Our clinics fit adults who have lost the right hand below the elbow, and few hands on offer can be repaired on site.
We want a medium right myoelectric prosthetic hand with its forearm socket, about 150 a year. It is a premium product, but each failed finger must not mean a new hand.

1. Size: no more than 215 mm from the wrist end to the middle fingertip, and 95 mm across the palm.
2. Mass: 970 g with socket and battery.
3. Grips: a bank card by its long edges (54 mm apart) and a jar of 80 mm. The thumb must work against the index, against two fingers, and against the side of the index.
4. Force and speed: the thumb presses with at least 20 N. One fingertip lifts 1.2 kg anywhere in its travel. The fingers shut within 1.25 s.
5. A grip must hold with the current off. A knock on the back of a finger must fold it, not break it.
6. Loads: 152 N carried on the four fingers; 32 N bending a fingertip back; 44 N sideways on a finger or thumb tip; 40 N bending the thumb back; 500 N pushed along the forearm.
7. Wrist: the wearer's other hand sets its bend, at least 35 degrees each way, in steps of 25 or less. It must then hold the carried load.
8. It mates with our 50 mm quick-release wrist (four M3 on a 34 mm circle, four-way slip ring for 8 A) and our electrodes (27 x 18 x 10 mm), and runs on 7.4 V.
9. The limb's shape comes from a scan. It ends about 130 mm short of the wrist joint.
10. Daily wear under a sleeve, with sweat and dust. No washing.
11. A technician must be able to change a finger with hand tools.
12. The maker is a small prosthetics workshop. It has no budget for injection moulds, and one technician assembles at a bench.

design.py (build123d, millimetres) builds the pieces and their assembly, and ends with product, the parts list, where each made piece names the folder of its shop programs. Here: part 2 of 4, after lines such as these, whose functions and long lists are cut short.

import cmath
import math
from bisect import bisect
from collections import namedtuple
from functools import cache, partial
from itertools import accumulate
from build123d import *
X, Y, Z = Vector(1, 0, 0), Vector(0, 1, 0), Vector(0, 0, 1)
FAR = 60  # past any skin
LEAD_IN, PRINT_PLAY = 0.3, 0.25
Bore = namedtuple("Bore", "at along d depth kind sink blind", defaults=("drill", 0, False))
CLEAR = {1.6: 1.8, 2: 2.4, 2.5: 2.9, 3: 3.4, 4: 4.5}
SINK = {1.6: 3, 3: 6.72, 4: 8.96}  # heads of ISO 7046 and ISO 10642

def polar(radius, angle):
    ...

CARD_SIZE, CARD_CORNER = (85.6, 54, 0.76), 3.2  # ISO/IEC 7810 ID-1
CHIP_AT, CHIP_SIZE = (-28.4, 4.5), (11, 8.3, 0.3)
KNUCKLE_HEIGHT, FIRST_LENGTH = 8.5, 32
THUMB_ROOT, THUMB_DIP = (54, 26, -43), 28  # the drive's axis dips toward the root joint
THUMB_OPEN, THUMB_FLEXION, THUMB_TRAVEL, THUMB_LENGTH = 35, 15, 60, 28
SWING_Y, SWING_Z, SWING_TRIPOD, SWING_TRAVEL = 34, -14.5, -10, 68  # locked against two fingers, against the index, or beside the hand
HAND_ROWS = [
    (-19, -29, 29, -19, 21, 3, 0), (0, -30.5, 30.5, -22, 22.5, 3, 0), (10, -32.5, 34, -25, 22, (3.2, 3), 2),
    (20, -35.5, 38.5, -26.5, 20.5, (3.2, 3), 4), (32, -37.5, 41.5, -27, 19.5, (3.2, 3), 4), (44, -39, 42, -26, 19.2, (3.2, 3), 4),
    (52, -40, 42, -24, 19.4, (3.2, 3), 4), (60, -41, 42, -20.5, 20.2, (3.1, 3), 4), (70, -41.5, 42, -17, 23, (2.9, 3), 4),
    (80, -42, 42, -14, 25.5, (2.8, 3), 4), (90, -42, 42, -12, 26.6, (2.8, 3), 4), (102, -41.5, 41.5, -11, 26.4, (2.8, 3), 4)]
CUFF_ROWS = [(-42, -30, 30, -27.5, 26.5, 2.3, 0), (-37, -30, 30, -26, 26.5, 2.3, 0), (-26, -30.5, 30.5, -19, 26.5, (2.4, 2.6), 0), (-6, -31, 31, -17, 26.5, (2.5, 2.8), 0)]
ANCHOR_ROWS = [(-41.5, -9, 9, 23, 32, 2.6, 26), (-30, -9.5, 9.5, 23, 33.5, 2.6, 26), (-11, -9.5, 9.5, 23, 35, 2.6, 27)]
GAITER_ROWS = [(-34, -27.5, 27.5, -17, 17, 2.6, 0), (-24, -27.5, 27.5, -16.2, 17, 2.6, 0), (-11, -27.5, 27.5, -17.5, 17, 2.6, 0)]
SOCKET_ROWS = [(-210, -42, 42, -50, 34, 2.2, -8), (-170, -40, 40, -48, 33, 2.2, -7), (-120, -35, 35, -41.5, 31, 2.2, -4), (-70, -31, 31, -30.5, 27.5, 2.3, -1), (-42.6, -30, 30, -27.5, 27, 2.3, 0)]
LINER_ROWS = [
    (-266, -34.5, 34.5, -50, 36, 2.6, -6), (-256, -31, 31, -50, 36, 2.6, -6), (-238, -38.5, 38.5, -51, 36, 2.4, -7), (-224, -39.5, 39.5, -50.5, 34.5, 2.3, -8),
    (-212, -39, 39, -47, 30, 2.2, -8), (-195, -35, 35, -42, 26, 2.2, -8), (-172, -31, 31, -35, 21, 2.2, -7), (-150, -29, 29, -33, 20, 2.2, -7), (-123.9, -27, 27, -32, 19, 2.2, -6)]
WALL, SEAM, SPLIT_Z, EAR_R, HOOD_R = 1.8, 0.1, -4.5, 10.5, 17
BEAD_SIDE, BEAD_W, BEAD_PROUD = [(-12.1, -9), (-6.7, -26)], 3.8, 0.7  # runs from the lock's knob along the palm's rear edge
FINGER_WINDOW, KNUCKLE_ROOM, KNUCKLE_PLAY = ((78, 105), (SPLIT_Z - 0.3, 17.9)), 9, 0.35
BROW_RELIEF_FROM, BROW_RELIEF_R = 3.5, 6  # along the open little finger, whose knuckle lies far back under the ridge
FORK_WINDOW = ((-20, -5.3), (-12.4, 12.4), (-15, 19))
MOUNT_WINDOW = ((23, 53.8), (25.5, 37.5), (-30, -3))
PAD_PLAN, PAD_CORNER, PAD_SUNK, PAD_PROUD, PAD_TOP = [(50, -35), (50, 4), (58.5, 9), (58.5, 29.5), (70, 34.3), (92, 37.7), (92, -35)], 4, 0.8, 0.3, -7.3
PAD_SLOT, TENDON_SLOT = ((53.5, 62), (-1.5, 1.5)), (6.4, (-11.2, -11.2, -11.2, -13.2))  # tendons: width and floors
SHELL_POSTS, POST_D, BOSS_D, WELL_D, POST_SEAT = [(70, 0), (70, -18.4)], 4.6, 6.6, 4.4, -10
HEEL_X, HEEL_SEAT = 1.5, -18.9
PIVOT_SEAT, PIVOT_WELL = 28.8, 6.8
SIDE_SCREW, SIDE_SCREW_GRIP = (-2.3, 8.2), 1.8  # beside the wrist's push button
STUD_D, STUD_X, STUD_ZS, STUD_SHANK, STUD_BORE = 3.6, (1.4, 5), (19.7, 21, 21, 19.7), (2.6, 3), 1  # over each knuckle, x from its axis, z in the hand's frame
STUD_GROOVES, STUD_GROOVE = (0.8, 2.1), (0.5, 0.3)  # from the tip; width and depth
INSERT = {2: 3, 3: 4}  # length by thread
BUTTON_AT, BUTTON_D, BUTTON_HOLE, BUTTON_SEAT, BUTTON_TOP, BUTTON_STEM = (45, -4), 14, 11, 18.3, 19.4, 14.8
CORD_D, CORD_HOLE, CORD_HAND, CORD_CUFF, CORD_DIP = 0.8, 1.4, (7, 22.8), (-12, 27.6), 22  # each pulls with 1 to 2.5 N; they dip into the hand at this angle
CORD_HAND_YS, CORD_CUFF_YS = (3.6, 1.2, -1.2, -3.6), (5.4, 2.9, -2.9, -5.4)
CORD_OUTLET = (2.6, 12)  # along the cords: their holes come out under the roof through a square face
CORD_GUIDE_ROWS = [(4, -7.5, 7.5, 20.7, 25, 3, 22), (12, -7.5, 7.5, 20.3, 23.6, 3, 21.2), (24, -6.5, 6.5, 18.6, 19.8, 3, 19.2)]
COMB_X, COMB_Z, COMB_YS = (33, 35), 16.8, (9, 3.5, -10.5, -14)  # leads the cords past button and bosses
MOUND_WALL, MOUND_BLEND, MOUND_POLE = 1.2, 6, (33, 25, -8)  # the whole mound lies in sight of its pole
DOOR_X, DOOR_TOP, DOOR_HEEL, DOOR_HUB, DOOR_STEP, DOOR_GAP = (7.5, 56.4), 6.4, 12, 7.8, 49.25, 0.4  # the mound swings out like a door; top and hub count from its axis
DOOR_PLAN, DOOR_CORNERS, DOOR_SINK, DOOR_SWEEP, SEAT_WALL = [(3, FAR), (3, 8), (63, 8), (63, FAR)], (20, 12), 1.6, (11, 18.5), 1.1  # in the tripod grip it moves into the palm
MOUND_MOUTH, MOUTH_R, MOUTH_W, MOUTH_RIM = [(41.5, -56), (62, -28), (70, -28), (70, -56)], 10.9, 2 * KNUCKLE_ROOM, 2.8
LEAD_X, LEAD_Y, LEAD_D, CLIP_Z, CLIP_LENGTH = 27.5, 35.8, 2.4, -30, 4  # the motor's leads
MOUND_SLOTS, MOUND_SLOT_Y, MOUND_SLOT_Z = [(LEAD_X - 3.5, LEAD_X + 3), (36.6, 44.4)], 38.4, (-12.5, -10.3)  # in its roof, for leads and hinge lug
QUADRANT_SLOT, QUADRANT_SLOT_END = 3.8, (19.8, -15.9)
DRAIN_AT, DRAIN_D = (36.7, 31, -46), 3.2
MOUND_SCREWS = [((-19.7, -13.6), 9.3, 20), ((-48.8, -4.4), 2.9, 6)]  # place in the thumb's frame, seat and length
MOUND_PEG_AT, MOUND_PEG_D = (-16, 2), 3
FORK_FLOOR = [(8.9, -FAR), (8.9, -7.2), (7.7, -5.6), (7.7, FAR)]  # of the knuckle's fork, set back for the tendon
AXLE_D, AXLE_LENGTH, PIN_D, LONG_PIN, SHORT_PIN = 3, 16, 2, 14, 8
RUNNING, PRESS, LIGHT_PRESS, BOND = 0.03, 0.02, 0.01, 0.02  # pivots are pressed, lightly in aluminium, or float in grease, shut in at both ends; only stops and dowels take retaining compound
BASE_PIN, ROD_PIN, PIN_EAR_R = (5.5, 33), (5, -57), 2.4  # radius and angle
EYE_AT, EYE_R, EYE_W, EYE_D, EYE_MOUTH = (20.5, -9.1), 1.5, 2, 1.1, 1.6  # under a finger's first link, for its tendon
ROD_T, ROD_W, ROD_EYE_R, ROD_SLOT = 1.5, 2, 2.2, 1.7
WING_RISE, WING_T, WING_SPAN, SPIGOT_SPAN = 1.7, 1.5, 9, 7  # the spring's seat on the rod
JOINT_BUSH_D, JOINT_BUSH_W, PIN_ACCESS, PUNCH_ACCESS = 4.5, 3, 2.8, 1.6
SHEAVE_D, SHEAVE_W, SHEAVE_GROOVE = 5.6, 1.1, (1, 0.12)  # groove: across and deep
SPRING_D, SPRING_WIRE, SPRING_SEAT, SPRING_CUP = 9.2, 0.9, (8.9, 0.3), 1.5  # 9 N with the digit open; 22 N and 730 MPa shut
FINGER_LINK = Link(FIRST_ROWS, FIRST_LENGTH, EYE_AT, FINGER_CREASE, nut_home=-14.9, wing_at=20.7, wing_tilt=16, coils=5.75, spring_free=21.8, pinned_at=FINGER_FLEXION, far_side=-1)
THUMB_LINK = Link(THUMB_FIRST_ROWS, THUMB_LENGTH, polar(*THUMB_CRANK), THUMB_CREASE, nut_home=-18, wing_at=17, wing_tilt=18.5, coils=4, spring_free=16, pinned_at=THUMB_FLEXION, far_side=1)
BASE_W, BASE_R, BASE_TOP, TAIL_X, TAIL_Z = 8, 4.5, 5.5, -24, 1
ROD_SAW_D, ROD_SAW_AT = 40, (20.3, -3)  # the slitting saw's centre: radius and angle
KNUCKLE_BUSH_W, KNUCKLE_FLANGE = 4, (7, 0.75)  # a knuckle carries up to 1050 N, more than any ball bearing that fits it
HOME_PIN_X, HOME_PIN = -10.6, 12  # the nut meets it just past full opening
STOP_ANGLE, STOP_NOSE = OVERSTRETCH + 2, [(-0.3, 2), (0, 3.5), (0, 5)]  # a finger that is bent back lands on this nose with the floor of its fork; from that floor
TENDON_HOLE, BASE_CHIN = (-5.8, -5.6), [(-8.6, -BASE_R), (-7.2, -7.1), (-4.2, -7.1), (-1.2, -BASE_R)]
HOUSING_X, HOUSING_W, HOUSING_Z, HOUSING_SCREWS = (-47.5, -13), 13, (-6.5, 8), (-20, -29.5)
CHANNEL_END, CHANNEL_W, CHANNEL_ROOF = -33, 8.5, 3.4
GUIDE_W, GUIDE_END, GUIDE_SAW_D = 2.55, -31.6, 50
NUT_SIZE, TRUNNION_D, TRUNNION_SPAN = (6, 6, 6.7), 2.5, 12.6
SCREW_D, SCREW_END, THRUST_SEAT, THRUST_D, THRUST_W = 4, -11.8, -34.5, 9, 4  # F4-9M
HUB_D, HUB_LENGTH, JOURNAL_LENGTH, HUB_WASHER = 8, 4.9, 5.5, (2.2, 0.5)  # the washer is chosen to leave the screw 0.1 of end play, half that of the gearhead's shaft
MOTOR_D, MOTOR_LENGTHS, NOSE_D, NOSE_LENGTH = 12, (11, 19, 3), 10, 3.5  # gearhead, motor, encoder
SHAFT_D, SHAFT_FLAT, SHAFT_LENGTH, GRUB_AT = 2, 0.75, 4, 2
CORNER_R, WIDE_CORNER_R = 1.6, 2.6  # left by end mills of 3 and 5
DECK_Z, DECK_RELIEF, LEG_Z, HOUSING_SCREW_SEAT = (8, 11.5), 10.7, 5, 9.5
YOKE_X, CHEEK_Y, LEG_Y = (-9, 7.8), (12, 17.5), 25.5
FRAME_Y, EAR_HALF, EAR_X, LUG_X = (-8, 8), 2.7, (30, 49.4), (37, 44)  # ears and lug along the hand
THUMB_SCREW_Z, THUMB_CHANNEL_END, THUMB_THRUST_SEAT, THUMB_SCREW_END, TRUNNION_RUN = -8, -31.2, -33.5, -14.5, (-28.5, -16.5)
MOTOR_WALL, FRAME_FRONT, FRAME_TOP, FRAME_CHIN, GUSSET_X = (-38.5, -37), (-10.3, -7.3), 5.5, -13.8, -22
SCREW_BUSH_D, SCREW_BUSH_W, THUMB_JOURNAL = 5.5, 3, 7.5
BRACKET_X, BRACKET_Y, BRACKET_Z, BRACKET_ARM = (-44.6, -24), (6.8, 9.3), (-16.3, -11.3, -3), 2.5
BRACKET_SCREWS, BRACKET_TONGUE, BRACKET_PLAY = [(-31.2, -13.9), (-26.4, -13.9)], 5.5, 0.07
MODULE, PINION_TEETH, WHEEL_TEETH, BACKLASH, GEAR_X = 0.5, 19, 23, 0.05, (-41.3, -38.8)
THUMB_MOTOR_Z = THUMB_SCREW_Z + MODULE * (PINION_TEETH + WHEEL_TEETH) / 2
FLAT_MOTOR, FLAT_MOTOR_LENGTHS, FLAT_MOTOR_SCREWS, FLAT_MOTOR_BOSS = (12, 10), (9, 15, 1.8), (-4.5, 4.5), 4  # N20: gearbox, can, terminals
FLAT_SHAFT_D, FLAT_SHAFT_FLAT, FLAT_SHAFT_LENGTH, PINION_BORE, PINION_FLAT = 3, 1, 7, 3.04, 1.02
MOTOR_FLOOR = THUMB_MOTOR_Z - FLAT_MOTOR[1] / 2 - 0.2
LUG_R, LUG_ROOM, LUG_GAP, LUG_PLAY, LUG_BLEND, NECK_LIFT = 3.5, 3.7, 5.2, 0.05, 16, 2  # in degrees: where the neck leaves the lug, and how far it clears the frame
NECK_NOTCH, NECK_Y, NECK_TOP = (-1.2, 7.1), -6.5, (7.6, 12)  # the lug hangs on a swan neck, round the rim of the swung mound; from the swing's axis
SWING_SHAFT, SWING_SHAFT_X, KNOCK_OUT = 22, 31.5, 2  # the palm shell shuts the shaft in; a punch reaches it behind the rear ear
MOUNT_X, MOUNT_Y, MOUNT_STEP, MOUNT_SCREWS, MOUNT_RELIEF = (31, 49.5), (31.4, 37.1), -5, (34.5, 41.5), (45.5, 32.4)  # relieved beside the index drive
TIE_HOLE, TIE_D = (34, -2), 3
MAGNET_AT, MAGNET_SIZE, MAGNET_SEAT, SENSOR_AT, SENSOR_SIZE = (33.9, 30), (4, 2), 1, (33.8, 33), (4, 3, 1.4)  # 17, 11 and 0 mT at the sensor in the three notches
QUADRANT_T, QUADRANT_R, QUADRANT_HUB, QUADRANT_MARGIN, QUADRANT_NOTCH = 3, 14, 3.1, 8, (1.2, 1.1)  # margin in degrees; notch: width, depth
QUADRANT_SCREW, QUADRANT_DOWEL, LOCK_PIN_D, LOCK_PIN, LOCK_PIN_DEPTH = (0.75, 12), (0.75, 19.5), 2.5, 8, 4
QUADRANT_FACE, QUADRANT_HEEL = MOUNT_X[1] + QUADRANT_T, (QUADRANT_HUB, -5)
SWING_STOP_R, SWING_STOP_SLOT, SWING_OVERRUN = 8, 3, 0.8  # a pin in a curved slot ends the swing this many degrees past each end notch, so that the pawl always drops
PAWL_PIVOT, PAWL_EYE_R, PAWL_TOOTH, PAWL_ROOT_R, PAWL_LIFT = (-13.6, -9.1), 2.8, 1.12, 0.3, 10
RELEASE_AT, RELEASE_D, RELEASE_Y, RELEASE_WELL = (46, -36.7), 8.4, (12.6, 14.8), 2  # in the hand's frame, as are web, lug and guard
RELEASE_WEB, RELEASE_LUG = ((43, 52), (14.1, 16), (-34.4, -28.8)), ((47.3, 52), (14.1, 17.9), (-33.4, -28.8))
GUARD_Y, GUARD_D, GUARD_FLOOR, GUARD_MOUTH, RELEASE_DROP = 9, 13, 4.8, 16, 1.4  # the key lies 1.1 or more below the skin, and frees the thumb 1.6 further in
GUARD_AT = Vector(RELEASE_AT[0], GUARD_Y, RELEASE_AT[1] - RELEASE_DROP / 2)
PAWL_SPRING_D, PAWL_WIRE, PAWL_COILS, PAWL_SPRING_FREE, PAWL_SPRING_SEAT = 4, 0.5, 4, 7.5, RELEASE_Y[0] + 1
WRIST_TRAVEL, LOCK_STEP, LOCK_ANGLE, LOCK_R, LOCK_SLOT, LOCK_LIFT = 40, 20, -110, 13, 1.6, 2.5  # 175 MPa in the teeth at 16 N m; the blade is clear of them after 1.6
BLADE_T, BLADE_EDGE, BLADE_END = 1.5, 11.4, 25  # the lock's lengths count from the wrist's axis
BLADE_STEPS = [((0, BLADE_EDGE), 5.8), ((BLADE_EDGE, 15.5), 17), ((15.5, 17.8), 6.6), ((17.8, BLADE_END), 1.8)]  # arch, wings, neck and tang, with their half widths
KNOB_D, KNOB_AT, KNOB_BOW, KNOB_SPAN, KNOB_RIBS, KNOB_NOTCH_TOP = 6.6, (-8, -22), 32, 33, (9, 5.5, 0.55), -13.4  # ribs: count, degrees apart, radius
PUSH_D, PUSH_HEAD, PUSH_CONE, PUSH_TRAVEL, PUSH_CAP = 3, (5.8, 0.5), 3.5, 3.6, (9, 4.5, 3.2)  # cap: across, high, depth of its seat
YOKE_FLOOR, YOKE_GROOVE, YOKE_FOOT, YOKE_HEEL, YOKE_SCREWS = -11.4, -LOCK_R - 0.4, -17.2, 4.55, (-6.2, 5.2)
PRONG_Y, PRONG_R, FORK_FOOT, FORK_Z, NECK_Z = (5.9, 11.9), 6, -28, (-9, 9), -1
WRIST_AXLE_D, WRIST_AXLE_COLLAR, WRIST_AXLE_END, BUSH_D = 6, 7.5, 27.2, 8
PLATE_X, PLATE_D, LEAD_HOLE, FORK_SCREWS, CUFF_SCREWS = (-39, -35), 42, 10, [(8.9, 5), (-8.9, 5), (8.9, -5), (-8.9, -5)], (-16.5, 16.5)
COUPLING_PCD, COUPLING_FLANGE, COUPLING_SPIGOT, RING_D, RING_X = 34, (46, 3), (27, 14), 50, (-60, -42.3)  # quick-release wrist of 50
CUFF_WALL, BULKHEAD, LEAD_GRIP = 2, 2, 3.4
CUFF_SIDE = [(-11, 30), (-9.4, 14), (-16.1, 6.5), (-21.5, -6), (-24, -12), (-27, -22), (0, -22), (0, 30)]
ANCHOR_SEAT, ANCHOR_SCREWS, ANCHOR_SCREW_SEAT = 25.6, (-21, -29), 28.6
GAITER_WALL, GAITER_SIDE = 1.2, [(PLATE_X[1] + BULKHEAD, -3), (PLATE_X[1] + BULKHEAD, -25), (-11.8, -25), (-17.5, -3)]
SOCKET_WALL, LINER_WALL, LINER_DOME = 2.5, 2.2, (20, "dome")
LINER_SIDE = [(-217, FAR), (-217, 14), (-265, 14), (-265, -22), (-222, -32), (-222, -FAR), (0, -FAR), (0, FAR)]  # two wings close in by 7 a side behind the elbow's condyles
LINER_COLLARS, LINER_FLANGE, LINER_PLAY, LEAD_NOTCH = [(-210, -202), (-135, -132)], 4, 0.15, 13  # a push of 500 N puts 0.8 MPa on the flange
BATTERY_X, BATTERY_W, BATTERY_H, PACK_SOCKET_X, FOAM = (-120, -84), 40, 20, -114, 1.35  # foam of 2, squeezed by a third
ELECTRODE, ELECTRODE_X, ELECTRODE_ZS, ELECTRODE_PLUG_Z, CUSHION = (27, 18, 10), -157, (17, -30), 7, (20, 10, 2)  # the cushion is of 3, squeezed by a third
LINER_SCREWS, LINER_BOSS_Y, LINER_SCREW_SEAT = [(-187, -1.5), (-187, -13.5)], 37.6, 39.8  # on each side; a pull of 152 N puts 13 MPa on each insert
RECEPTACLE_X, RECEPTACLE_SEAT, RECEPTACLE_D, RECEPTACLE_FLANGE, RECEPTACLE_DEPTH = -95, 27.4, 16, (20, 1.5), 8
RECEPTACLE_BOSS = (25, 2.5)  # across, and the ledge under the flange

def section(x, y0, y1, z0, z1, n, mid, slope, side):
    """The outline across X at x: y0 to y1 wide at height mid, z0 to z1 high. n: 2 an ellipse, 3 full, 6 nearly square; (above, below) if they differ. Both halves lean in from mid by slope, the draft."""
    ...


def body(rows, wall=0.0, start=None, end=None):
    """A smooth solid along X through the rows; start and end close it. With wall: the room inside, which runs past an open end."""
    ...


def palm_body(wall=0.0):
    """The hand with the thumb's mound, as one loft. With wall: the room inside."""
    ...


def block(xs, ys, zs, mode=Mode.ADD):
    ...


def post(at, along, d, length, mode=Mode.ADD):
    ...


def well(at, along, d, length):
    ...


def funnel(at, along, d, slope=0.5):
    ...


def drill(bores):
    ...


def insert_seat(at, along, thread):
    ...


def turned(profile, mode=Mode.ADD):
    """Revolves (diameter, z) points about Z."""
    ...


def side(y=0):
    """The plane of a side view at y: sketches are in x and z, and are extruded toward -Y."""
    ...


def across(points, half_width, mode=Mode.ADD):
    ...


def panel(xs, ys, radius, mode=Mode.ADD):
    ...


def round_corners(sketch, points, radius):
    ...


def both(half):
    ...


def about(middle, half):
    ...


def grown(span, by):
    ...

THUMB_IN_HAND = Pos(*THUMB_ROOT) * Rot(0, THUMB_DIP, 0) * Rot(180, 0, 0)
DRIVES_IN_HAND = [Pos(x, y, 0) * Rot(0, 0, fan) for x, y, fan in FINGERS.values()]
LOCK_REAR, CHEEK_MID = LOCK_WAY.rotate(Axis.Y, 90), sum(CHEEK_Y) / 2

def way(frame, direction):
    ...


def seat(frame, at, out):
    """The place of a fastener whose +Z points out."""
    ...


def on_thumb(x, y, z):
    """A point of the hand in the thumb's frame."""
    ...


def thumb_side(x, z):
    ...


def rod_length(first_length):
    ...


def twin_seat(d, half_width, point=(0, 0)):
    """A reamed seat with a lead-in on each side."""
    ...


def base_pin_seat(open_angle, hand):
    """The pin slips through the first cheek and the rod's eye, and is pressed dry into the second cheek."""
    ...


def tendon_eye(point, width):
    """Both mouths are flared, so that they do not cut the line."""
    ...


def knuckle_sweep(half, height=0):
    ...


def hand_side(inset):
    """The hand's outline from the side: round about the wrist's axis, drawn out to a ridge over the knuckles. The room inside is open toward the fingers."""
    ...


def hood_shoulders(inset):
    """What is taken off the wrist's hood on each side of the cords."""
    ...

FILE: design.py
def door(grow, seat=False):
    """The mound's share of the palm, or its seat there. All that shows of their seam is round about the swing's axis, so that it stays a hairline."""
    (rear, front), top, hub = grown(DOOR_X, grow), DOOR_TOP + grow, DOOR_HUB + grow
    with BuildPart() as drum:
        with BuildSketch(side()) as outline:
            Polygon((rear, top), (rear, -FAR), (front, -FAR), (front, top), align=None)
            round_corners(outline, [(rear, top)], DOOR_HEEL + grow)
        extrude(amount=FAR, both=True)
        if seat:
            with BuildSketch(side()):  # the mound's rim swings through here
                Polygon((DOOR_SWEEP[0], 0), (DOOR_STEP + grow, 0), (DOOR_STEP + grow, hub + SEAM), (DOOR_SWEEP[1], hub + SEAM), (DOOR_SWEEP[0], hub - DOOR_HUB / 2), align=None)
            revolve(axis=Axis.X)
        with BuildSketch(Plane.YZ):
            Polygon((0, grow), (FAR + 1, grow), (FAR + 1, FAR), (0, FAR), align=None)
            Circle(hub, mode=Mode.SUBTRACT)
        extrude(amount=2 * FAR, mode=Mode.SUBTRACT)
        if grow >= 0:
            well((DOOR_STEP + grow, 0, 0), X, 2 * (DOOR_HUB + 2 * DOOR_GAP - grow), FAR)  # the shell covers the quadrant's hub
    with BuildPart() as share:
        with BuildSketch() as plan:
            Polygon(*((x, y - DOOR_SINK * seat) for x, y in DOOR_PLAN), align=None)
            for corner, radius in zip(DOOR_PLAN[1:], DOOR_CORNERS):
                round_corners(plan, [corner], radius)
            if grow:
                offset(amount=grow)
        extrude(amount=FAR, dir=-Z)
        with Locations(Pos(0, SWING_Y, SWING_Z) * Rot(0 if seat else -SWING_TRIPOD, 0, 0)):
            add(drum.part, mode=Mode.INTERSECT)
    return share.part


def finger_notch(floor, margin):
    """For a drive, its folded finger and its tendon."""
    width = TENDON_SLOT[0]
    with BuildPart() as notch:
        block((HOUSING_X[1] - 6, 0), both(HOUSING_W / 2 + 0.4), (HOUSING_Z[0] - 0.4, 0))
        block((-KNUCKLE_ROOM - margin, KNUCKLE_ROOM), both(KNUCKLE_ROOM + margin), (-FAR, 0))
        with BuildSketch(Plane.YZ):
            SlotCenterPoint((0, floor / 2), (0, floor + width / 2), width + 2 * margin)
        extrude(amount=HOUSING_X[1] - 5 - margin)
    return notch.part


def finger_notches(margin=0):
    return [drive * finger_notch(floor, margin) for drive, floor in zip(DRIVES_IN_HAND, TENDON_SLOT[1])]


def pad_column(margin):
    with BuildPart() as column:
        with BuildSketch(Plane.XY.offset(PAD_TOP + margin)) as plan:
            Polygon(*PAD_PLAN[::-1], align=None)
            fillet(plan.vertices(), PAD_CORNER)
            if margin:
                offset(amount=margin)
            else:
                panel(*PAD_SLOT, 1.4, Mode.SUBTRACT)
        extrude(amount=FAR, dir=-Z)
        if not margin:
            add(finger_notches(0.2), mode=Mode.SUBTRACT)
    return column.part


@cache
def under_skin(depth):
    """The hand, less a layer of that depth."""
    with BuildPart() as hand:
        add(body(HAND_ROWS, depth))
        extrude(hand_side(depth), FAR, both=True, mode=Mode.INTERSECT)
    return hand.part


def pad_patch(margin):
    """What lies outside the floor of the palm pad's recess."""
    with BuildPart() as patch:
        add(pad_column(margin))
        add(under_skin(PAD_SUNK), mode=Mode.SUBTRACT)
    return patch.part


def hand_room(skin):
    with BuildPart() as room:
        add(skin(WALL))
        extrude(hand_side(WALL), FAR, both=True, mode=Mode.INTERSECT)
        add(hood_shoulders(WALL), mode=Mode.SUBTRACT)
        for x, y in SHELL_POSTS:  # bosses
            well((x, y, DECK_Z[1]), Z, BOSS_D, FAR)
            well((x, y, POST_SEAT + 2), -Z, BOSS_D, FAR)
        for hand in (-1, 1):
            well((HEEL_X, hand * CHEEK_MID, YOKE_FOOT), -Z, BOSS_D, FAR)
        well((0, WRIST_AXLE_END, 0), Y, PIVOT_WELL + 1.8, FAR)
        well((SIDE_SCREW[0], -LEG_Y, SIDE_SCREW[1]), -Y, BOSS_D, FAR)
    return room.part


def hand_wall(outside, room):
    with BuildPart() as wall:
        add(outside)
        extrude(hand_side(0), FAR, both=True, mode=Mode.INTERSECT)
        add(hood_shoulders(0), mode=Mode.SUBTRACT)
        add(room, mode=Mode.SUBTRACT)
        block(*FORK_WINDOW, Mode.SUBTRACT)
    return wall.part


def back_side(margin):
    """The back shell's share of the hand, with an ear round each wrist pivot."""
    with BuildSketch(side()) as share:
        panel((-EAR_R - margin, 2 * FAR), (SPLIT_Z - margin, FAR), 6)
    return share.sketch


STUD_LENGTH = STUD_SHANK[1] + STUD_X[1] - STUD_X[0]
STUD_OUTLINE = [(STUD_D - 0.8, 0), (STUD_D, 0.4), (STUD_D, STUD_LENGTH - STUD_SHANK[1]), (STUD_SHANK[0], STUD_LENGTH - STUD_SHANK[1]),
                (STUD_SHANK[0], STUD_LENGTH - 0.2), (STUD_SHANK[0] - 0.4, STUD_LENGTH)]
STUD_BORES = [Bore((0, 0, z), out, STUD_BORE, STUD_LENGTH, sink=EYE_MOUTH) for z, out in ((0, Z), (STUD_LENGTH, -Z))]
STUD_SEATS = [seat(drive, (STUD_X[1], 0, z), -X) for drive, z in zip(DRIVES_IN_HAND, STUD_ZS)]
CORD_WAY = X.rotate(Axis.Y, CORD_DIP)


def make_knuckle_stud():
    """A ribbed ferrule that holds a finger's cord out ahead of the knuckle, on a lever of 9."""
    width, depth = STUD_GROOVE
    with BuildPart() as stud:
        turned([(0, 0), *STUD_OUTLINE, (0, STUD_LENGTH)])
        for z in STUD_GROOVES:
            turned([(STUD_D - 2 * depth, z), (FAR, z), (FAR, z + width), (STUD_D - 2 * depth, z + width)], Mode.SUBTRACT)
        drill(STUD_BORES)
    return stud.part


def make_back_shell():
    with BuildPart() as room:
        add(hand_room(partial(body, HAND_ROWS)))
        block(COMB_X, grown((min(COMB_YS), max(COMB_YS)), 2), (COMB_Z - 1.6, FAR), Mode.SUBTRACT)
        for drive, z in zip(DRIVES_IN_HAND, STUD_ZS):  # bosses for the studs
            with Locations(drive):
                block((STUD_X[0] - STUD_SHANK[1], STUD_X[0]), both(STUD_D - 0.6), (z - 2.3, FAR), Mode.SUBTRACT)
    with BuildPart() as shell:
        add(hand_wall(body(HAND_ROWS) + body(CORD_GUIDE_ROWS), room.part))
        extrude(back_side(-SEAM), FAR, both=True, mode=Mode.INTERSECT)
        for x, y in SHELL_POSTS:
            insert_seat((x, y, DECK_Z[1]), Z, 2)
        well((0, 0, 0), Y, CLEAR[3], FAR)
        well((0, PIVOT_SEAT, 0), Y, PIVOT_WELL, FAR)
        well((SIDE_SCREW[0], 0, SIDE_SCREW[1]), -Y, CLEAR[2], FAR)
        well((SIDE_SCREW[0], -LEG_Y - SIDE_SCREW_GRIP, SIDE_SCREW[1]), -Y, WELL_D, FAR)
        with BuildSketch(side()):  # a notch for the push button
            SlotCenterPoint((0, SPLIT_Z), (0, 0), PUSH_CAP[0] + 2 * PRINT_PLAY)
        extrude(amount=FAR, mode=Mode.SUBTRACT)
        with Locations(*STUD_SEATS):
            well((0, 0, STUD_LENGTH), -Z, STUD_SHANK[0] + PRINT_PLAY, STUD_LENGTH)
            well((0, 0, STUD_LENGTH - STUD_SHANK[1]), -Z, STUD_D + 2 * PRINT_PLAY, FAR)
        with Locations(*DRIVES_IN_HAND):
            add(knuckle_sweep(KNUCKLE_ROOM, KNUCKLE_HEIGHT), mode=Mode.SUBTRACT)
        with BuildSketch(along(DRIVES_IN_HAND[-1] * Pos(0, 0, KNUCKLE_HEIGHT) * Rot(0, -STOP_ANGLE, 0), BROW_RELIEF_FROM)):  # room for the little finger on its stop
            RectangleRounded(2 * KNUCKLE_ROOM, 2 * (KNUCKLE_ROOM - KNUCKLE_PLAY), BROW_RELIEF_R)
        extrude(amount=FIRST_LENGTH, mode=Mode.SUBTRACT)
        well((*BUTTON_AT, 0), Z, BUTTON_HOLE, FAR)
        well((*BUTTON_AT, BUTTON_SEAT), Z, BUTTON_D + 0.4, FAR)
        near, far = (Vector(CORD_HAND[0], 0, CORD_HAND[1]) + CORD_WAY * run for run in CORD_OUTLET)
        across([(near.X, near.Z), (near.X, far.Z), (far.X, far.Z)], CORD_HAND_YS[0] + CORD_HOLE, Mode.SUBTRACT)
        for y, comb_y in zip(CORD_HAND_YS, COMB_YS):  # the cords' ways
            well(Vector(CORD_HAND[0], y, CORD_HAND[1]) - CORD_WAY * 2, CORD_WAY, CORD_HOLE, 18)
            well((COMB_X[0], comb_y, COMB_Z), X, CORD_HOLE, COMB_X[1] - COMB_X[0])
    return shell.part


def make_palm_shell():
    with BuildPart() as bead:
        with BuildSketch(side()):
            SlotArc(Edge.make_line(*BEAD_SIDE), BEAD_W)
        extrude(amount=FAR, both=True)
        add(body(HAND_ROWS, -BEAD_PROUD), mode=Mode.INTERSECT)
        add(body(HAND_ROWS, WALL / 2), mode=Mode.SUBTRACT)
    with BuildPart() as shell:
        add(hand_wall(palm_body() - door(DOOR_GAP, seat=True), hand_room(lambda wall: palm_body(wall) - door(DOOR_GAP + SEAT_WALL, seat=True))))
        add(bead.part)
        extrude(back_side(SEAM), FAR, both=True, mode=Mode.SUBTRACT)
        add(pad_patch(0.2), mode=Mode.SUBTRACT)
        block(*MOUNT_WINDOW, Mode.SUBTRACT)
        add(finger_notches(), mode=Mode.SUBTRACT)
        for x, y in SHELL_POSTS:
            post((x, y, POST_SEAT), Z, POST_D, DECK_Z[0] - POST_SEAT)
        for at in [(x, y, POST_SEAT) for x, y in SHELL_POSTS] + [(HEEL_X, y, HEEL_SEAT) for y in both(CHEEK_MID)]:
            well(at, Z, CLEAR[2], DECK_Z[0] - POST_SEAT)
            well(at, -Z, WELL_D, FAR)
        block((-FAR, KNOB_AT[0] + KNOB_D / 2 + PRINT_PLAY), both(KNOB_SPAN / 2 + PRINT_PLAY), (-FAR, KNOB_NOTCH_TOP), Mode.SUBTRACT)  # the lock's knob carries the bead on
        with Locations(Rot(0, -LOCK_ANGLE, 0)):  # room for the lifted blade
            for (_, reach), half in BLADE_STEPS[1:3]:
                block((LOCK_R, reach + LOCK_LIFT + PRINT_PLAY), both(half + 2 * PRINT_PLAY), both(BLADE_T / 2 + 2 * PRINT_PLAY), Mode.SUBTRACT)
    return shell.part


def make_palm_pad():
    """It wraps the palm's front edge up to the roots of the fingers. It is a wearing part, held by transfer tape, and is peeled back to reach the shell's screws."""
    with BuildPart() as pad:
        add(pad_patch(0))
        add(under_skin(-PAD_PROUD), mode=Mode.INTERSECT)
    return pad.part


def make_button():
    """A rubber key over the board's switch."""
    with BuildPart() as button:
        turned([(0, BUTTON_STEM), (3, BUTTON_STEM), (4, BUTTON_SEAT), (BUTTON_D, BUTTON_SEAT), (BUTTON_D - 0.4, BUTTON_TOP), (0, BUTTON_TOP)])
    return button.part


def mound_body(wall):
    with BuildPart() as mound:
        add(palm_body(wall))
        add(door(-wall), mode=Mode.INTERSECT)
        with BuildSketch(side()):
            Polygon(*MOUND_MOUTH[::-1], align=None)
            if wall:
                offset(amount=MOUTH_RIM)
        extrude(amount=FAR, both=True, mode=Mode.SUBTRACT)
    return mound.part


@cache
def mound_wall():
    """One screw goes through the thumb's frame, the other joins the halves behind it."""
    (front_x, front_z), (rear_x, rear_z) = (at for at, *_ in MOUND_SCREWS)
    with BuildPart() as room:
        add(mound_body(MOUND_WALL))
        block(about(LEAD_X, LEAD_D), (SWING_Y + SEAM, FAR), about(CLIP_Z, CLIP_LENGTH / 2), Mode.SUBTRACT)  # a clip for the leads
        block((QUADRANT_FACE + 0.15, FAR), (0, QUADRANT_SLOT_END[0]), about(SWING_Z - 4, 1.5), Mode.SUBTRACT)  # keeps the pawl on its pin
        well(GUARD_AT + Y * GUARD_FLOOR, -Y, GUARD_D, FAR)  # the swing's release lies in a dimple, so that only a fingertip reaches it
        with Locations(THUMB_IN_HAND):  # bosses
            well((front_x, FRAME_Y[1], front_z), Y, BOSS_D, FAR)
            well((rear_x, -FAR, rear_z), Y, BOSS_D - 0.4, 2 * FAR)
            for x, z in ((front_x, front_z), MOUND_PEG_AT):
                well((x, FRAME_Y[0], z), -Y, POST_D, FAR)
    with BuildPart() as mouth:
        post((0, -MOUTH_W / 2, 0), Y, 2 * MOUTH_R, MOUTH_W)
        fillet(mouth.edges().filter_by(GeomType.CIRCLE), CORNER_R)
        split(bisect_by=Plane.XY, keep=Keep.BOTTOM)  # the tendon's lugs swing in this half
        add(knuckle_sweep(KNUCKLE_ROOM))
    with BuildPart() as wall:
        add(mound_body(0))
        add(room.part, mode=Mode.SUBTRACT)
        with Locations(THUMB_IN_HAND):  # the mouth closes round the heel of the first link
            add(mouth.part, mode=Mode.SUBTRACT)
        with BuildSketch(side(QUADRANT_SLOT_END[0])):
            SlotCenterPoint(*((MOUNT_X[1] + QUADRANT_T / 2, z) for z in (0, QUADRANT_SLOT_END[1])), QUADRANT_SLOT)
        extrude(amount=FAR, dir=Y, mode=Mode.SUBTRACT)
    return wall.part


MOUND_INSERTS = [(x, y, z) for ((x, z), *_), y in zip(MOUND_SCREWS, (FRAME_Y[0], -SEAM))]


def make_outer_mound():
    with BuildPart() as shell:
        add(mound_wall())
        with BuildSketch(Plane.XY.offset(CLIP_Z)):  # the clip's eye and mouth
            with Locations((LEAD_X, LEAD_Y)):
                Circle(LEAD_D / 2)
                Rectangle(0.7 * LEAD_D, LEAD_D, align=(Align.CENTER, Align.MAX))
        extrude(amount=CLIP_LENGTH / 2, both=True, mode=Mode.SUBTRACT)
        split(bisect_by=side(THUMB_ROOT[1] + SEAM), keep=Keep.BOTTOM)
        for xs in MOUND_SLOTS:
            block(xs, (0, MOUND_SLOT_Y), (MOUND_SLOT_Z[0], 0), Mode.SUBTRACT)
        block(MOUND_SLOTS[1], both(FAR), (MOUND_SLOT_Z[1], 0), Mode.SUBTRACT)
        block((QUADRANT_FACE, FAR), both(FAR), (MOUND_SLOT_Z[0], 0), Mode.SUBTRACT)
        well(DRAIN_AT, -Z, DRAIN_D, FAR)
        with Locations(THUMB_IN_HAND):
            post((MOUND_PEG_AT[0], FRAME_Y[0], MOUND_PEG_AT[1]), Y, MOUND_PEG_D - PRINT_PLAY, 1.5)
            for at in MOUND_INSERTS:
                insert_seat(at, -Y, 2)
    return shell.part

def make_inner_mound():
    with BuildPart() as shell:
        add(mound_wall())
        split(bisect_by=side(THUMB_ROOT[1] - SEAM), keep=Keep.TOP)
        with BuildSketch(side()), Locations((GUARD_AT.X, GUARD_AT.Z)):  # the release swings with its pawl
            SlotCenterToCenter(RELEASE_DROP, RELEASE_D + 2 * PRINT_PLAY, rotation=90)
        extrude(amount=RELEASE_WEB[1][1], dir=Y, mode=Mode.SUBTRACT)
        funnel(GUARD_AT, Y, GUARD_MOUTH)
        block(grown(EAR_X, SEAM), (THUMB_ROOT[1] - FRAME_Y[1] - SEAM, FAR), (SWING_Z, EAR_TOP + SEAM), Mode.SUBTRACT)  # room for the frame's edge
        with Locations(THUMB_IN_HAND):
            post(MOUND_INSERTS[1], Y, POST_D, 2 * SEAM)
            for (x, z), head, _ in MOUND_SCREWS:
                well((x, -SEAM, z), Y, CLEAR[2], FAR)
                well((x, head, z), Y, WELL_D, FAR)
    return shell.part


def make_cuff():
    with BuildPart() as room:
        add(body(CUFF_ROWS, CUFF_WALL))
        block((PLATE_X[1], PLATE_X[1] + BULKHEAD), both(FAR), both(FAR), Mode.SUBTRACT)
        block((-FAR, 0), both(ANCHOR_ROWS[1][2] + 2), (ANCHOR_SEAT - 1.6, FAR), Mode.SUBTRACT)
        for x in ANCHOR_SCREWS:
            well((x, 0, ANCHOR_SEAT - 5.4), Z, BOSS_D, FAR)
    with BuildPart() as cuff:
        add(body(CUFF_ROWS))
        add(room.part, mode=Mode.SUBTRACT)
        with BuildSketch(side()):  # room for the hand to flex
            Polygon(*CUFF_SIDE, align=None)
            Circle(HOOD_R + 0.7)
        extrude(amount=FAR, both=True, mode=Mode.SUBTRACT)
        block((-FAR, 0), both(FAR), (ANCHOR_SEAT, FAR), Mode.SUBTRACT)
        block((-FAR, 0), both(PRONG_Y[1] + 0.3), grown(FORK_Z, 0.3), Mode.SUBTRACT)
        for y in CUFF_SCREWS:
            well((PLATE_X[1], y, 0), X, CLEAR[2.5], BULKHEAD)
        for x in ANCHOR_SCREWS:
            insert_seat((x, 0, ANCHOR_SEAT), -Z, 2)
    return cuff.part


def make_cord_anchor():
    with BuildPart() as anchor:
        add(body(ANCHOR_ROWS, start=(2, "flat"), end=(8, "dome")))
        split(bisect_by=Plane.XY.offset(ANCHOR_SEAT))
        for y in CORD_CUFF_YS:  # each finger's cord is drawn to its tension and knotted at the rear
            well((0, y, CORD_CUFF[1]), -X, CORD_HOLE, FAR)
        for x in ANCHOR_SCREWS:
            well((x, 0, ANCHOR_SEAT), Z, CLEAR[2], FAR)
            well((x, 0, ANCHOR_SCREW_SEAT), Z, WELL_D, FAR)
    return anchor.part


def make_wrist_gaiter():
    """Keeps sleeve and dirt out of the gap that shuts as the wrist flexes."""
    with BuildPart() as gaiter:
        add(body(GAITER_ROWS))
        add(body(GAITER_ROWS, GAITER_WALL), mode=Mode.SUBTRACT)
        across(GAITER_SIDE, FAR, Mode.INTERSECT)
    return gaiter.part


LINER_HOLES = [(hand, x, z) for hand in (1, -1) for x, z in LINER_SCREWS]


def make_outer_socket():
    """The forearm, under the sleeve."""
    with BuildPart() as room:
        add(body(SOCKET_ROWS, SOCKET_WALL))
        block((RING_X[0] - 2, 0), both(FAR), both(FAR), Mode.SUBTRACT)
        well((RECEPTACLE_X, 0, RECEPTACLE_SEAT - RECEPTACLE_BOSS[1]), Z, RECEPTACLE_BOSS[0], FAR)
        for hand in (-1, 1):  # rails for the battery
            block((BATTERY_X[0] + 4, BATTERY_X[1] + FOAM + 1.5), (hand * (BATTERY_W / 2 - 3), hand * FAR), both(BATTERY_H / 2 + FOAM + 1.5), Mode.SUBTRACT)
        for hand, z in zip((1, -1), ELECTRODE_ZS):  # seats for the electrodes' cushions
            back = z + hand * (ELECTRODE[2] + CUSHION[2])
            rear, front = about(ELECTRODE_X, CUSHION[0] / 2)
            across([(rear - 15, back + hand * 5), (rear, back), (front, back), (front, back + hand * 5)], CUSHION[1] / 2 + 0.5, Mode.SUBTRACT)
    with BuildPart() as socket:
        add(body(SOCKET_ROWS))
        add(room.part, mode=Mode.SUBTRACT)
        block(grown(BATTERY_X, FOAM), both(BATTERY_W / 2 + FOAM), both(BATTERY_H / 2 + FOAM), Mode.SUBTRACT)
        block(BATTERY_X, both(BATTERY_W / 2 + 7), both(BATTERY_H / 2 - 3), Mode.SUBTRACT)
        well((RING_X[0], 0, 0), X, RING_D + 2 * PRINT_PLAY, FAR)
        well((RING_X[0] - 3, 0, 0), X, RING_D - 6, FAR)
        well((RECEPTACLE_X, 0, BATTERY_H), Z, RECEPTACLE_D + 2 * PRINT_PLAY, FAR)
        well((RECEPTACLE_X, 0, RECEPTACLE_SEAT), Z, RECEPTACLE_FLANGE[0] + 2 * PRINT_PLAY, FAR)
        for hand, x, z in LINER_HOLES:
            post((x, hand * LINER_BOSS_Y, z), hand * Y, 10, LINER_SCREW_SEAT - LINER_BOSS_Y)
            well((x, 0, z), hand * Y, CLEAR[3], FAR)
            well((x, hand * LINER_SCREW_SEAT, z), hand * Y, PIVOT_WELL, FAR)
    return socket.part


def make_inner_socket():
    """Takes the limb and hangs on the elbow. Two collars centre it in the outer socket, whose rim bears on its flange, so that its screws take only the pull."""
    length, width, height = ELECTRODE
    (rear, mouth), (neck, front) = LINER_COLLARS
    with BuildPart() as collars:
        add(body(SOCKET_ROWS, SOCKET_WALL + LINER_PLAY))
        for xs in ((rear - FAR, rear), (mouth, neck), (front, 0)):
            block(xs, both(FAR), both(FAR), Mode.SUBTRACT)
        block((mouth, 0), both(LEAD_NOTCH / 2), both(FAR), Mode.SUBTRACT)
    with BuildPart() as liner:
        add(body(LINER_ROWS, end=LINER_DOME))
        with BuildSketch(side()) as brim:
            Polygon(*LINER_SIDE, align=None)
            round_corners(brim, LINER_SIDE[1:5], 15)
        extrude(amount=FAR, both=True, mode=Mode.INTERSECT)
        add(collars.part)
        extrude(Face(section(*SOCKET_ROWS[0], 0, 0)), LINER_FLANGE, dir=-X)
        for hand, x, z in LINER_HOLES:
            post((x, 0, z), hand * Y, 9, LINER_BOSS_Y)
        for hand, z in zip((1, -1), ELECTRODE_ZS):
            block(about(ELECTRODE_X, length / 2 + FOAM + 1.5), both(width / 2 + FOAM + 1.5), (0, z + hand * height / 2))
        add(body(LINER_ROWS, LINER_WALL, end=LINER_DOME), mode=Mode.SUBTRACT)
        block(about(ELECTRODE_X, length / 2 + FOAM), both(width / 2 + FOAM), both(FAR), Mode.SUBTRACT)
        for hand, x, z in LINER_HOLES:
            well((x, hand * LINER_BOSS_Y, z), -hand * Y, 4, INSERT[3] + 0.5)
    return liner.part


def make_card_chip():
    with BuildPart() as chip:
        with BuildSketch(side(-CARD_SIZE[2] / 2)), Locations(CHIP_AT):
            RectangleRounded(*CHIP_SIZE[:2], 1.5)
        extrude(amount=-CHIP_SIZE[2])
    return chip.part


def make_card():
    with BuildPart() as card:
        with BuildSketch(side()):
            RectangleRounded(*CARD_SIZE[:2], CARD_CORNER)
        extrude(amount=CARD_SIZE[2] / 2, both=True)
        add(make_card_chip(), mode=Mode.SUBTRACT)
    return card.part


# ======== Linkage ========

def rod_bores(first_length):
    return [Bore((x, 0, ROD_T), -Z, PIN_D + RUNNING, ROD_T, "ream") for x in (0, rod_length(first_length))]


def coupling_rod(link):
    """It draws back into the first link as the digit shuts, and its wings squeeze the spring."""
    length = rod_length(link.length)
    with BuildPart() as rod:
        with BuildSketch():
            SlotCenterPoint((length / 2, 0), (length, 0), ROD_W)
            with Locations((0, 0), (length, 0)):
                Circle(ROD_EYE_R)
            with Locations(Pos(link.wing_at, WING_RISE) * Rot(0, 0, link.wing_tilt)):
                panel((0, WING_T), both(WING_SPAN / 2), 0.3)
                panel(both(WING_T - 0.2), both(SPIGOT_SPAN / 2), 0.8)
        extrude(amount=ROD_T)
        drill(rod_bores(link.length))
    return rod.part


def make_coupling_rod():
    return coupling_rod(FINGER_LINK)


def make_thumb_rod():
    return coupling_rod(THUMB_LINK)


SHEAVE_BORES = [Bore((0, 0, SHEAVE_W), -Z, TRUNNION_D, SHEAVE_W, "ream")]


def make_tendon_sheave():
    """Turns in grease on a trunnion of the nut. The nut's side and the housing's wall keep the tendon on it when a knock folds the finger and slackens it."""
    across_groove, depth = SHEAVE_GROOVE
    with BuildPart() as sheave:
        post((0, 0, 0), Z, SHEAVE_D, SHEAVE_W)
        with Locations((0, 0, SHEAVE_W / 2)):
            Torus((SHEAVE_D + across_groove) / 2 - depth, across_groove / 2, mode=Mode.SUBTRACT)
        drill(SHEAVE_BORES)
    return sheave.part


def sleeve(bore, outside, length):
    with BuildPart() as tube:
        turned([(bore, 0), (outside, 0), (outside, length), (bore, length)])
    return tube.part


def spring_fitted(one):
    """The spring leans a little in its cup."""
    return round(one.spring_length - 0.12, 2)


def return_spring(one):
    return sleeve(SPRING_D - 2 * SPRING_WIRE, SPRING_D, spring_fitted(one))


BASE_BORES = [*twin_seat(JOINT_BUSH_D, BASE_W / 2), *base_pin_seat(0, FINGER_LINK.far_side), *tendon_eye(TENDON_HOLE, BASE_W),
              Bore((HOME_PIN_X, 0, BASE_TOP), -Z, PIN_D + BOND, BASE_TOP + BASE_R, "ream", PIN_D + 2 * LEAD_IN),
              Bore((HOUSING_SCREWS[0], 0, BASE_TOP), -Z, CLEAR[3], BASE_TOP - TAIL_Z, sink=SINK[3])]


def rod_saw_centre(open_angle):
    return polar(ROD_SAW_AT[0], ROD_SAW_AT[1] + open_angle)


def knuckle_tongue(open_angle):
    """Sketches the boss for the bearings and the ear for the rod's pin."""
    Circle(BASE_R)
    SlotCenterPoint(polar(BASE_PIN[0] / 2, BASE_PIN[1] + open_angle), polar(BASE_PIN[0], BASE_PIN[1] + open_angle), 2 * PIN_EAR_R)


def rod_slot(open_angle):
    x, z = rod_saw_centre(open_angle)
    well((x, -ROD_SLOT / 2, z), Y, ROD_SAW_D, ROD_SLOT)


def make_finger_base():
    shoulder, nose = HOUSING_X[1], [Vector(FORK_FLOOR[-1][0] + x, z).rotate(Axis.Z, STOP_ANGLE) for x, z in STOP_NOSE]
    with BuildPart() as base:
        with BuildSketch(side()) as outline:
            Polygon((TAIL_X, TAIL_Z), (shoulder, TAIL_Z), (shoulder, -BASE_R), *BASE_CHIN, (0, -BASE_R), *nose, (0, BASE_TOP), (TAIL_X, BASE_TOP), align=None)
            round_corners(outline, [(shoulder, TAIL_Z), *BASE_CHIN], CORNER_R - 0.1)
            knuckle_tongue(0)
        extrude(amount=BASE_W / 2, both=True)
        rod_slot(0)
        drill(BASE_BORES)
    return base.part


# ======== Drives ========

HOUSING_BORES = [
    Bore((HOUSING_X[0], 0, 0), X, THRUST_D + 0.05, THRUST_SEAT - HOUSING_X[0], "flat"),
    Bore((THRUST_SEAT, 0, 0), X, SCREW_D + 0.1, CHANNEL_END - THRUST_SEAT),
    Bore((HOUSING_X[0], 0, 0), X, NOSE_D, NOSE_LENGTH + 2, "tap", NOSE_D + 2 * LEAD_IN),
    *(Bore((x, 0, HOUSING_Z[1]), -Z, 3, HOUSING_Z[1] - CHANNEL_ROOF, "tap") for x in HOUSING_SCREWS)]


def make_drive_housing():
    with BuildPart() as housing:
        block(HOUSING_X, both(HOUSING_W / 2), HOUSING_Z)
        with BuildSketch(Plane.XY.offset(CHANNEL_ROOF)):
            panel((CHANNEL_END, 0), both(CHANNEL_W / 2), CORNER_R)
        extrude(amount=-FAR, mode=Mode.SUBTRACT)
        well((GUIDE_END + GUIDE_SAW_D / 2, 0, -GUIDE_W / 2), Z, GUIDE_SAW_D, GUIDE_W)  # guides for the nut's trunnions
        drill(HOUSING_BORES)
    return housing.part


NUT_BORES = [Bore((NUT_SIZE[0] / 2, 0, 0), -X, SCREW_D, NUT_SIZE[0], "tap", SCREW_D + 2 * LEAD_IN)]


def make_drive_nut():
    with BuildPart() as nut:
        Box(*NUT_SIZE)
        post((0, -TRUNNION_SPAN / 2, 0), Y, TRUNNION_D - 0.04, TRUNNION_SPAN)
        drill(NUT_BORES)
    return nut.part


HUB_X, STUB_X = THRUST_SEAT - THRUST_W - HUB_LENGTH, GEAR_X[0] - KNUCKLE_BUSH_W
SCREW_LENGTH, THUMB_SCREW_LENGTH = SCREW_END - HUB_X, THUMB_SCREW_END - STUB_X
GEAR_W, THUMB_COLLAR = GEAR_X[1] - GEAR_X[0], THUMB_THRUST_SEAT - THRUST_W - STUB_X
SCREW_BORES = [Bore((HUB_D / 2, 0, GRUB_AT), -X, 2, HUB_D, "tap"), Bore((0, 0, 0), Z, SHAFT_D, SHAFT_LENGTH - 0.3, blind=True)]


def screw_outline(shoulder, length):
    """From the shoulder that bears on the thrust bearing to the tip."""
    return [(HUB_D, shoulder), (SCREW_D, shoulder), (SCREW_D, length - 0.5), (SCREW_D - 1, length)]


def make_lead_screw():
    with BuildPart() as screw:
        turned([(0, 0), (HUB_D, 0), *screw_outline(HUB_LENGTH, SCREW_LENGTH), (0, SCREW_LENGTH)])
        drill(SCREW_BORES)
    return screw.part


def make_hub_washer():
    """Takes the backward thrust of homing from the screw's hub to the motor's nose, past the gearhead's shaft."""
    return sleeve(HUB_WASHER[0], HUB_D, HUB_WASHER[1])


def gear_teeth(teeth, z=0):
    """Involute spur teeth of 20 degrees, one of them on +X."""
    pitch_r, pressure = MODULE * teeth / 2, math.radians(20)
    base_r, root_r, tip_r = pitch_r * math.cos(pressure), pitch_r - 1.25 * MODULE, pitch_r + MODULE

    def half_angle(radius):
        roll = math.acos(base_r / max(radius, base_r))
        return math.degrees((math.pi * MODULE / 2 - BACKLASH) / (2 * pitch_r) + math.tan(pressure) - pressure - math.tan(roll) + roll)

    with BuildSketch(Plane.XY.offset(z)) as gear:
        with BuildLine():
            for k in range(teeth):
                at, step = 360 * k / teeth, 360 / teeth
                left, right = ([polar(r, at + hand * half_angle(r)) for r in (root_r, base_r, pitch_r + MODULE / 4, tip_r)] for hand in (-1, 1))
                for flank in (left, right):
                    Line(*flank[:2])
                    ThreePointArc(*flank[1:])
                Line(left[-1], right[-1])
                Line(right[0], polar(root_r, at + step - half_angle(root_r)))
        make_face()
    extrude(gear.sketch, GEAR_W, dir=Z)


STUB_OUTLINE = [(AXLE_D - 2 * LEAD_IN, 0), (AXLE_D, LEAD_IN), (AXLE_D, KNUCKLE_BUSH_W)]


def make_thumb_lead_screw():
    """It has a journal on each side of its gear."""
    with BuildPart() as screw:
        turned([(0, 0), *STUB_OUTLINE, (HUB_D, KNUCKLE_BUSH_W), *screw_outline(THUMB_COLLAR, THUMB_SCREW_LENGTH), (0, THUMB_SCREW_LENGTH)])
        gear_teeth(WHEEL_TEETH, KNUCKLE_BUSH_W)
    return screw.part


def flatted(d, flat, length, mode=Mode.ADD):
    with BuildSketch() as outline:
        Circle(d / 2)
        split(bisect_by=Plane.YZ.offset(flat), keep=Keep.BOTTOM)
    extrude(outline.sketch, length, dir=Z, mode=mode)


def make_thumb_pinion():
    with BuildPart() as pinion:
        gear_teeth(PINION_TEETH)
        flatted(PINION_BORE, PINION_FLAT, GEAR_W, Mode.SUBTRACT)
    return pinion.part


SWING_WAY, THUMB_UP = way(THUMB_IN_HAND.inverse(), X), way(THUMB_IN_HAND.inverse(), Z)
EAR_TOP, PAWL_AT, SWING_STOP_AT = SWING_Z + EAR_HALF, (SWING_Y + PAWL_PIVOT[0], SWING_Z + PAWL_PIVOT[1]), (SWING_Y - SWING_STOP_R, SWING_Z)
FRAME_BORES = [
    *twin_seat(JOINT_BUSH_D, BASE_W / 2), *base_pin_seat(THUMB_OPEN, THUMB_LINK.far_side),
    Bore(MOUND_INSERTS[0], Y, CLEAR[2], FRAME_Y[1] - FRAME_Y[0]),
    Bore((MOUND_PEG_AT[0], FRAME_Y[0], MOUND_PEG_AT[1]), Y, MOUND_PEG_D, 2),
    *(Bore((x, BRACKET_Y[0], z), -Y, 2, 4.2, "tap", blind=True) for x, z in BRACKET_SCREWS),
    Bore(on_thumb(RELEASE_AT[0], THUMB_ROOT[1] - FRAME_Y[1], RELEASE_AT[1]), -Y, PAWL_SPRING_D + 0.2, RELEASE_WELL, "flat"),
    Bore((MOTOR_WALL[0], 0, THUMB_SCREW_Z), X, THRUST_D + 0.05, THUMB_THRUST_SEAT - MOTOR_WALL[0], "flat", THRUST_D + 2 * LEAD_IN),
    Bore((THUMB_THRUST_SEAT, 0, THUMB_SCREW_Z), X, SCREW_BUSH_D, SCREW_BUSH_W + 1, "ream", SCREW_BUSH_D + 2 * LEAD_IN),
    *(Bore((MOTOR_WALL[0], y, THUMB_MOTOR_Z), X, CLEAR[1.6], MOTOR_WALL[1] - MOTOR_WALL[0], sink=SINK[1.6]) for y in FLAT_MOTOR_SCREWS),
    Bore(on_thumb(EAR_X[1], SWING_Y, SWING_Z), -SWING_WAY, AXLE_D + RUNNING, EAR_X[1] - SWING_SHAFT_X, "ream", AXLE_D + 2 * LEAD_IN, blind=True),
    Bore(on_thumb(EAR_X[1], SWING_Y, SWING_Z), -SWING_WAY, KNOCK_OUT, EAR_X[1] - EAR_X[0] + LEAD_IN, blind=True),
    Bore(on_thumb(EAR_X[1], *PAWL_AT), -SWING_WAY, LOCK_PIN_D + BOND, LOCK_PIN_DEPTH, "ream", LOCK_PIN_D + 2 * LEAD_IN, blind=True),
    Bore(on_thumb(EAR_X[1], *SWING_STOP_AT), -SWING_WAY, LOCK_PIN_D + BOND, EAR_X[1] + LOCK_PIN - QUADRANT_FACE, "ream", LOCK_PIN_D + 2 * LEAD_IN, blind=True),
    Bore(on_thumb(*MAGNET_AT, EAR_TOP), -THUMB_UP, MAGNET_SIZE[0] + 0.1, MAGNET_SEAT, blind=True)]


def make_thumb_frame():
    (rear, wall), (block_x, front), roof = MOTOR_WALL, FRAME_FRONT, THUMB_SCREW_Z + CHANNEL_ROOF
    floor = THUMB_SCREW_Z - CHANNEL_ROOF
    ear_foot, lug = SWING_Z - LUG_ROOM - 1.2, grown(LUG_X, LUG_PLAY)
    with BuildPart() as frame:
        with BuildSketch(side(FRAME_Y[1])) as outline:
            Polygon((rear, FRAME_TOP), (rear, FRAME_CHIN), thumb_side(EAR_X[0] + 1.5, EAR_TOP), thumb_side(EAR_X[1], EAR_TOP),
                    thumb_side(EAR_X[1], SWING_Z - QUADRANT_R - 1), (front - 2, -BASE_R), (0, -BASE_R), (2, BASE_PIN[0] + 1.85), (front, FRAME_TOP), align=None)
            round_corners(outline, [(front - 2, -BASE_R)], WIDE_CORNER_R)
            knuckle_tongue(THUMB_OPEN)
        extrude(amount=FRAME_Y[1] - FRAME_Y[0] + EAR_HALF)
        with BuildSketch(side(FRAME_Y[0])):  # only the ears keep the full thickness
            Polygon(*(thumb_side(x, z) for x, z in [(EAR_X[0], 0), (EAR_X[0], ear_foot), (2 * FAR, ear_foot), (2 * FAR, -FAR), (0, -FAR), (0, 0)]), align=None)
        extrude(amount=FAR, mode=Mode.SUBTRACT)
        for hand in (-1, 1):  # tongue
            block((front, FAR), (hand * BASE_W / 2, hand * FAR), both(FAR), Mode.SUBTRACT)
        block((-FAR, BRACKET_X[1] + CORNER_R), (BRACKET_Y[0], FAR), both(FAR), Mode.SUBTRACT)  # seat for the bracket
        with BuildSketch(side(-CHANNEL_W / 2)):  # channel for nut and tendon
            panel((THUMB_CHANNEL_END, FAR), (floor, roof), WIDE_CORNER_R)
        extrude(amount=FAR, dir=Y, mode=Mode.SUBTRACT)
        with BuildSketch(side(-HOUSING_W / 2)):  # groove for the trunnion
            panel(TRUNNION_RUN, about(THUMB_SCREW_Z, CORNER_R + 0.1), CORNER_R)
        extrude(amount=FAR, dir=Y, mode=Mode.SUBTRACT)
        with BuildSketch(side(FRAME_Y[0] + LUG_GAP)):  # gap for the mount's lug, with relieved corners
            Polygon(*(thumb_side(x, z) for x, z in [(lug[0], 0), (lug[0], SWING_Z - LUG_ROOM), (lug[1], SWING_Z - LUG_ROOM), (lug[1], 0)]), align=None)
            with Locations(*(thumb_side(x, SWING_Z - LUG_ROOM + 1.1) for x in grown(lug, -1.1))):
                Circle(CORNER_R)
        extrude(amount=FAR, mode=Mode.SUBTRACT)
        with BuildSketch(Plane.XY.offset(MOTOR_FLOOR)):  # the motor's bay
            panel((GUSSET_X - 4, wall + sum(FLAT_MOTOR_LENGTHS[:2]) + 0.4), (-FLAT_MOTOR[0] / 2 - 0.2, FAR), CORNER_R)
            panel((GUSSET_X, block_x), (-FLAT_MOTOR[0] / 2 - 0.2, FLAT_MOTOR[1] / 2 + 0.2), CORNER_R)
            panel((wall, GUSSET_X), both(FAR), CORNER_R)
        extrude(amount=FAR, mode=Mode.SUBTRACT)
        with BuildSketch(Plane.YZ.offset(rear)):
            SlotCenterPoint((0, FRAME_TOP), (0, THUMB_MOTOR_Z), FLAT_MOTOR_BOSS + 0.1)
        extrude(amount=wall - rear, mode=Mode.SUBTRACT)
        rod_slot(THUMB_OPEN)
        drill(FRAME_BORES)
    return frame.part


BRACKET_BORES = [Bore((BRACKET_X[0], 0, THUMB_SCREW_Z), X, JOINT_BUSH_D, BRACKET_ARM, "ream"),
                 *(Bore((x, BRACKET_Y[1], z), -Y, CLEAR[2], BRACKET_Y[1] - BRACKET_Y[0]) for x, z in BRACKET_SCREWS)]


def make_screw_bracket():
    """Carries the thumb screw's rear bush, whose flange takes the backward thrust. A tongue locates it in the nut's channel."""
    (rear, front), (chin, waist, top) = BRACKET_X, BRACKET_Z
    knee, tongue_z = BRACKET_SCREWS[0][0] - 2.4, about(THUMB_SCREW_Z, CHANNEL_ROOF - BRACKET_PLAY / 2)
    with BuildPart() as bracket:
        with BuildSketch(side(BRACKET_Y[1])) as outline:
            Polygon((rear, top), (rear, waist), (knee, waist), (knee, chin), (front, chin), (front, tongue_z[1]), (knee, top), align=None)
            round_corners(outline, [(knee, waist)], WIDE_CORNER_R)
            round_corners(outline, [(knee, chin)], CORNER_R)
            round_corners(outline, [(rear, waist)], 0.8)
        extrude(amount=BRACKET_Y[1] + KNUCKLE_FLANGE[0] / 2)
        block((rear + BRACKET_ARM, 0), (-FAR, BRACKET_Y[0]), both(FAR), Mode.SUBTRACT)
        with BuildSketch(side(BRACKET_Y[0])) as tongue:
            panel((knee, front + BRACKET_TONGUE), tongue_z, 0.8)
            panel((knee + CORNER_R, front), (chin, THUMB_SCREW_Z), 0.8)
            round_corners(tongue, [(front, tongue_z[0])], CORNER_R - 0.1)
        extrude(amount=FRAME_Y[1] - BRACKET_Y[0] - 0.1, dir=Y)
        drill(BRACKET_BORES)
    return bracket.part


def on_quadrant(point, x=MOUNT_X[1]):
    return x, SWING_Y + point[0], SWING_Z + point[1]


MOUNT_BORES = [Bore((LUG_X[1], SWING_Y, SWING_Z), -X, AXLE_D + RUNNING, LUG_X[1] - LUG_X[0], "ream", AXLE_D + 2 * LEAD_IN),
               Bore(on_quadrant(QUADRANT_SCREW), -X, 2.5, 5.9, "tap", blind=True),
               Bore(on_quadrant(QUADRANT_DOWEL), -X, LOCK_PIN_D + BOND, LOCK_PIN - QUADRANT_T, "ream", LOCK_PIN_D + 2 * LEAD_IN, blind=True),
               *(Bore((x, SWING_Y, DECK_Z[0]), -Z, 2.5, 5.5, "tap", blind=True) for x in MOUNT_SCREWS),
               Bore((TIE_HOLE[0], MOUNT_Y[1], TIE_HOLE[1]), -Y, TIE_D, MOUNT_Y[1] - SWING_Y - NECK_Y)]
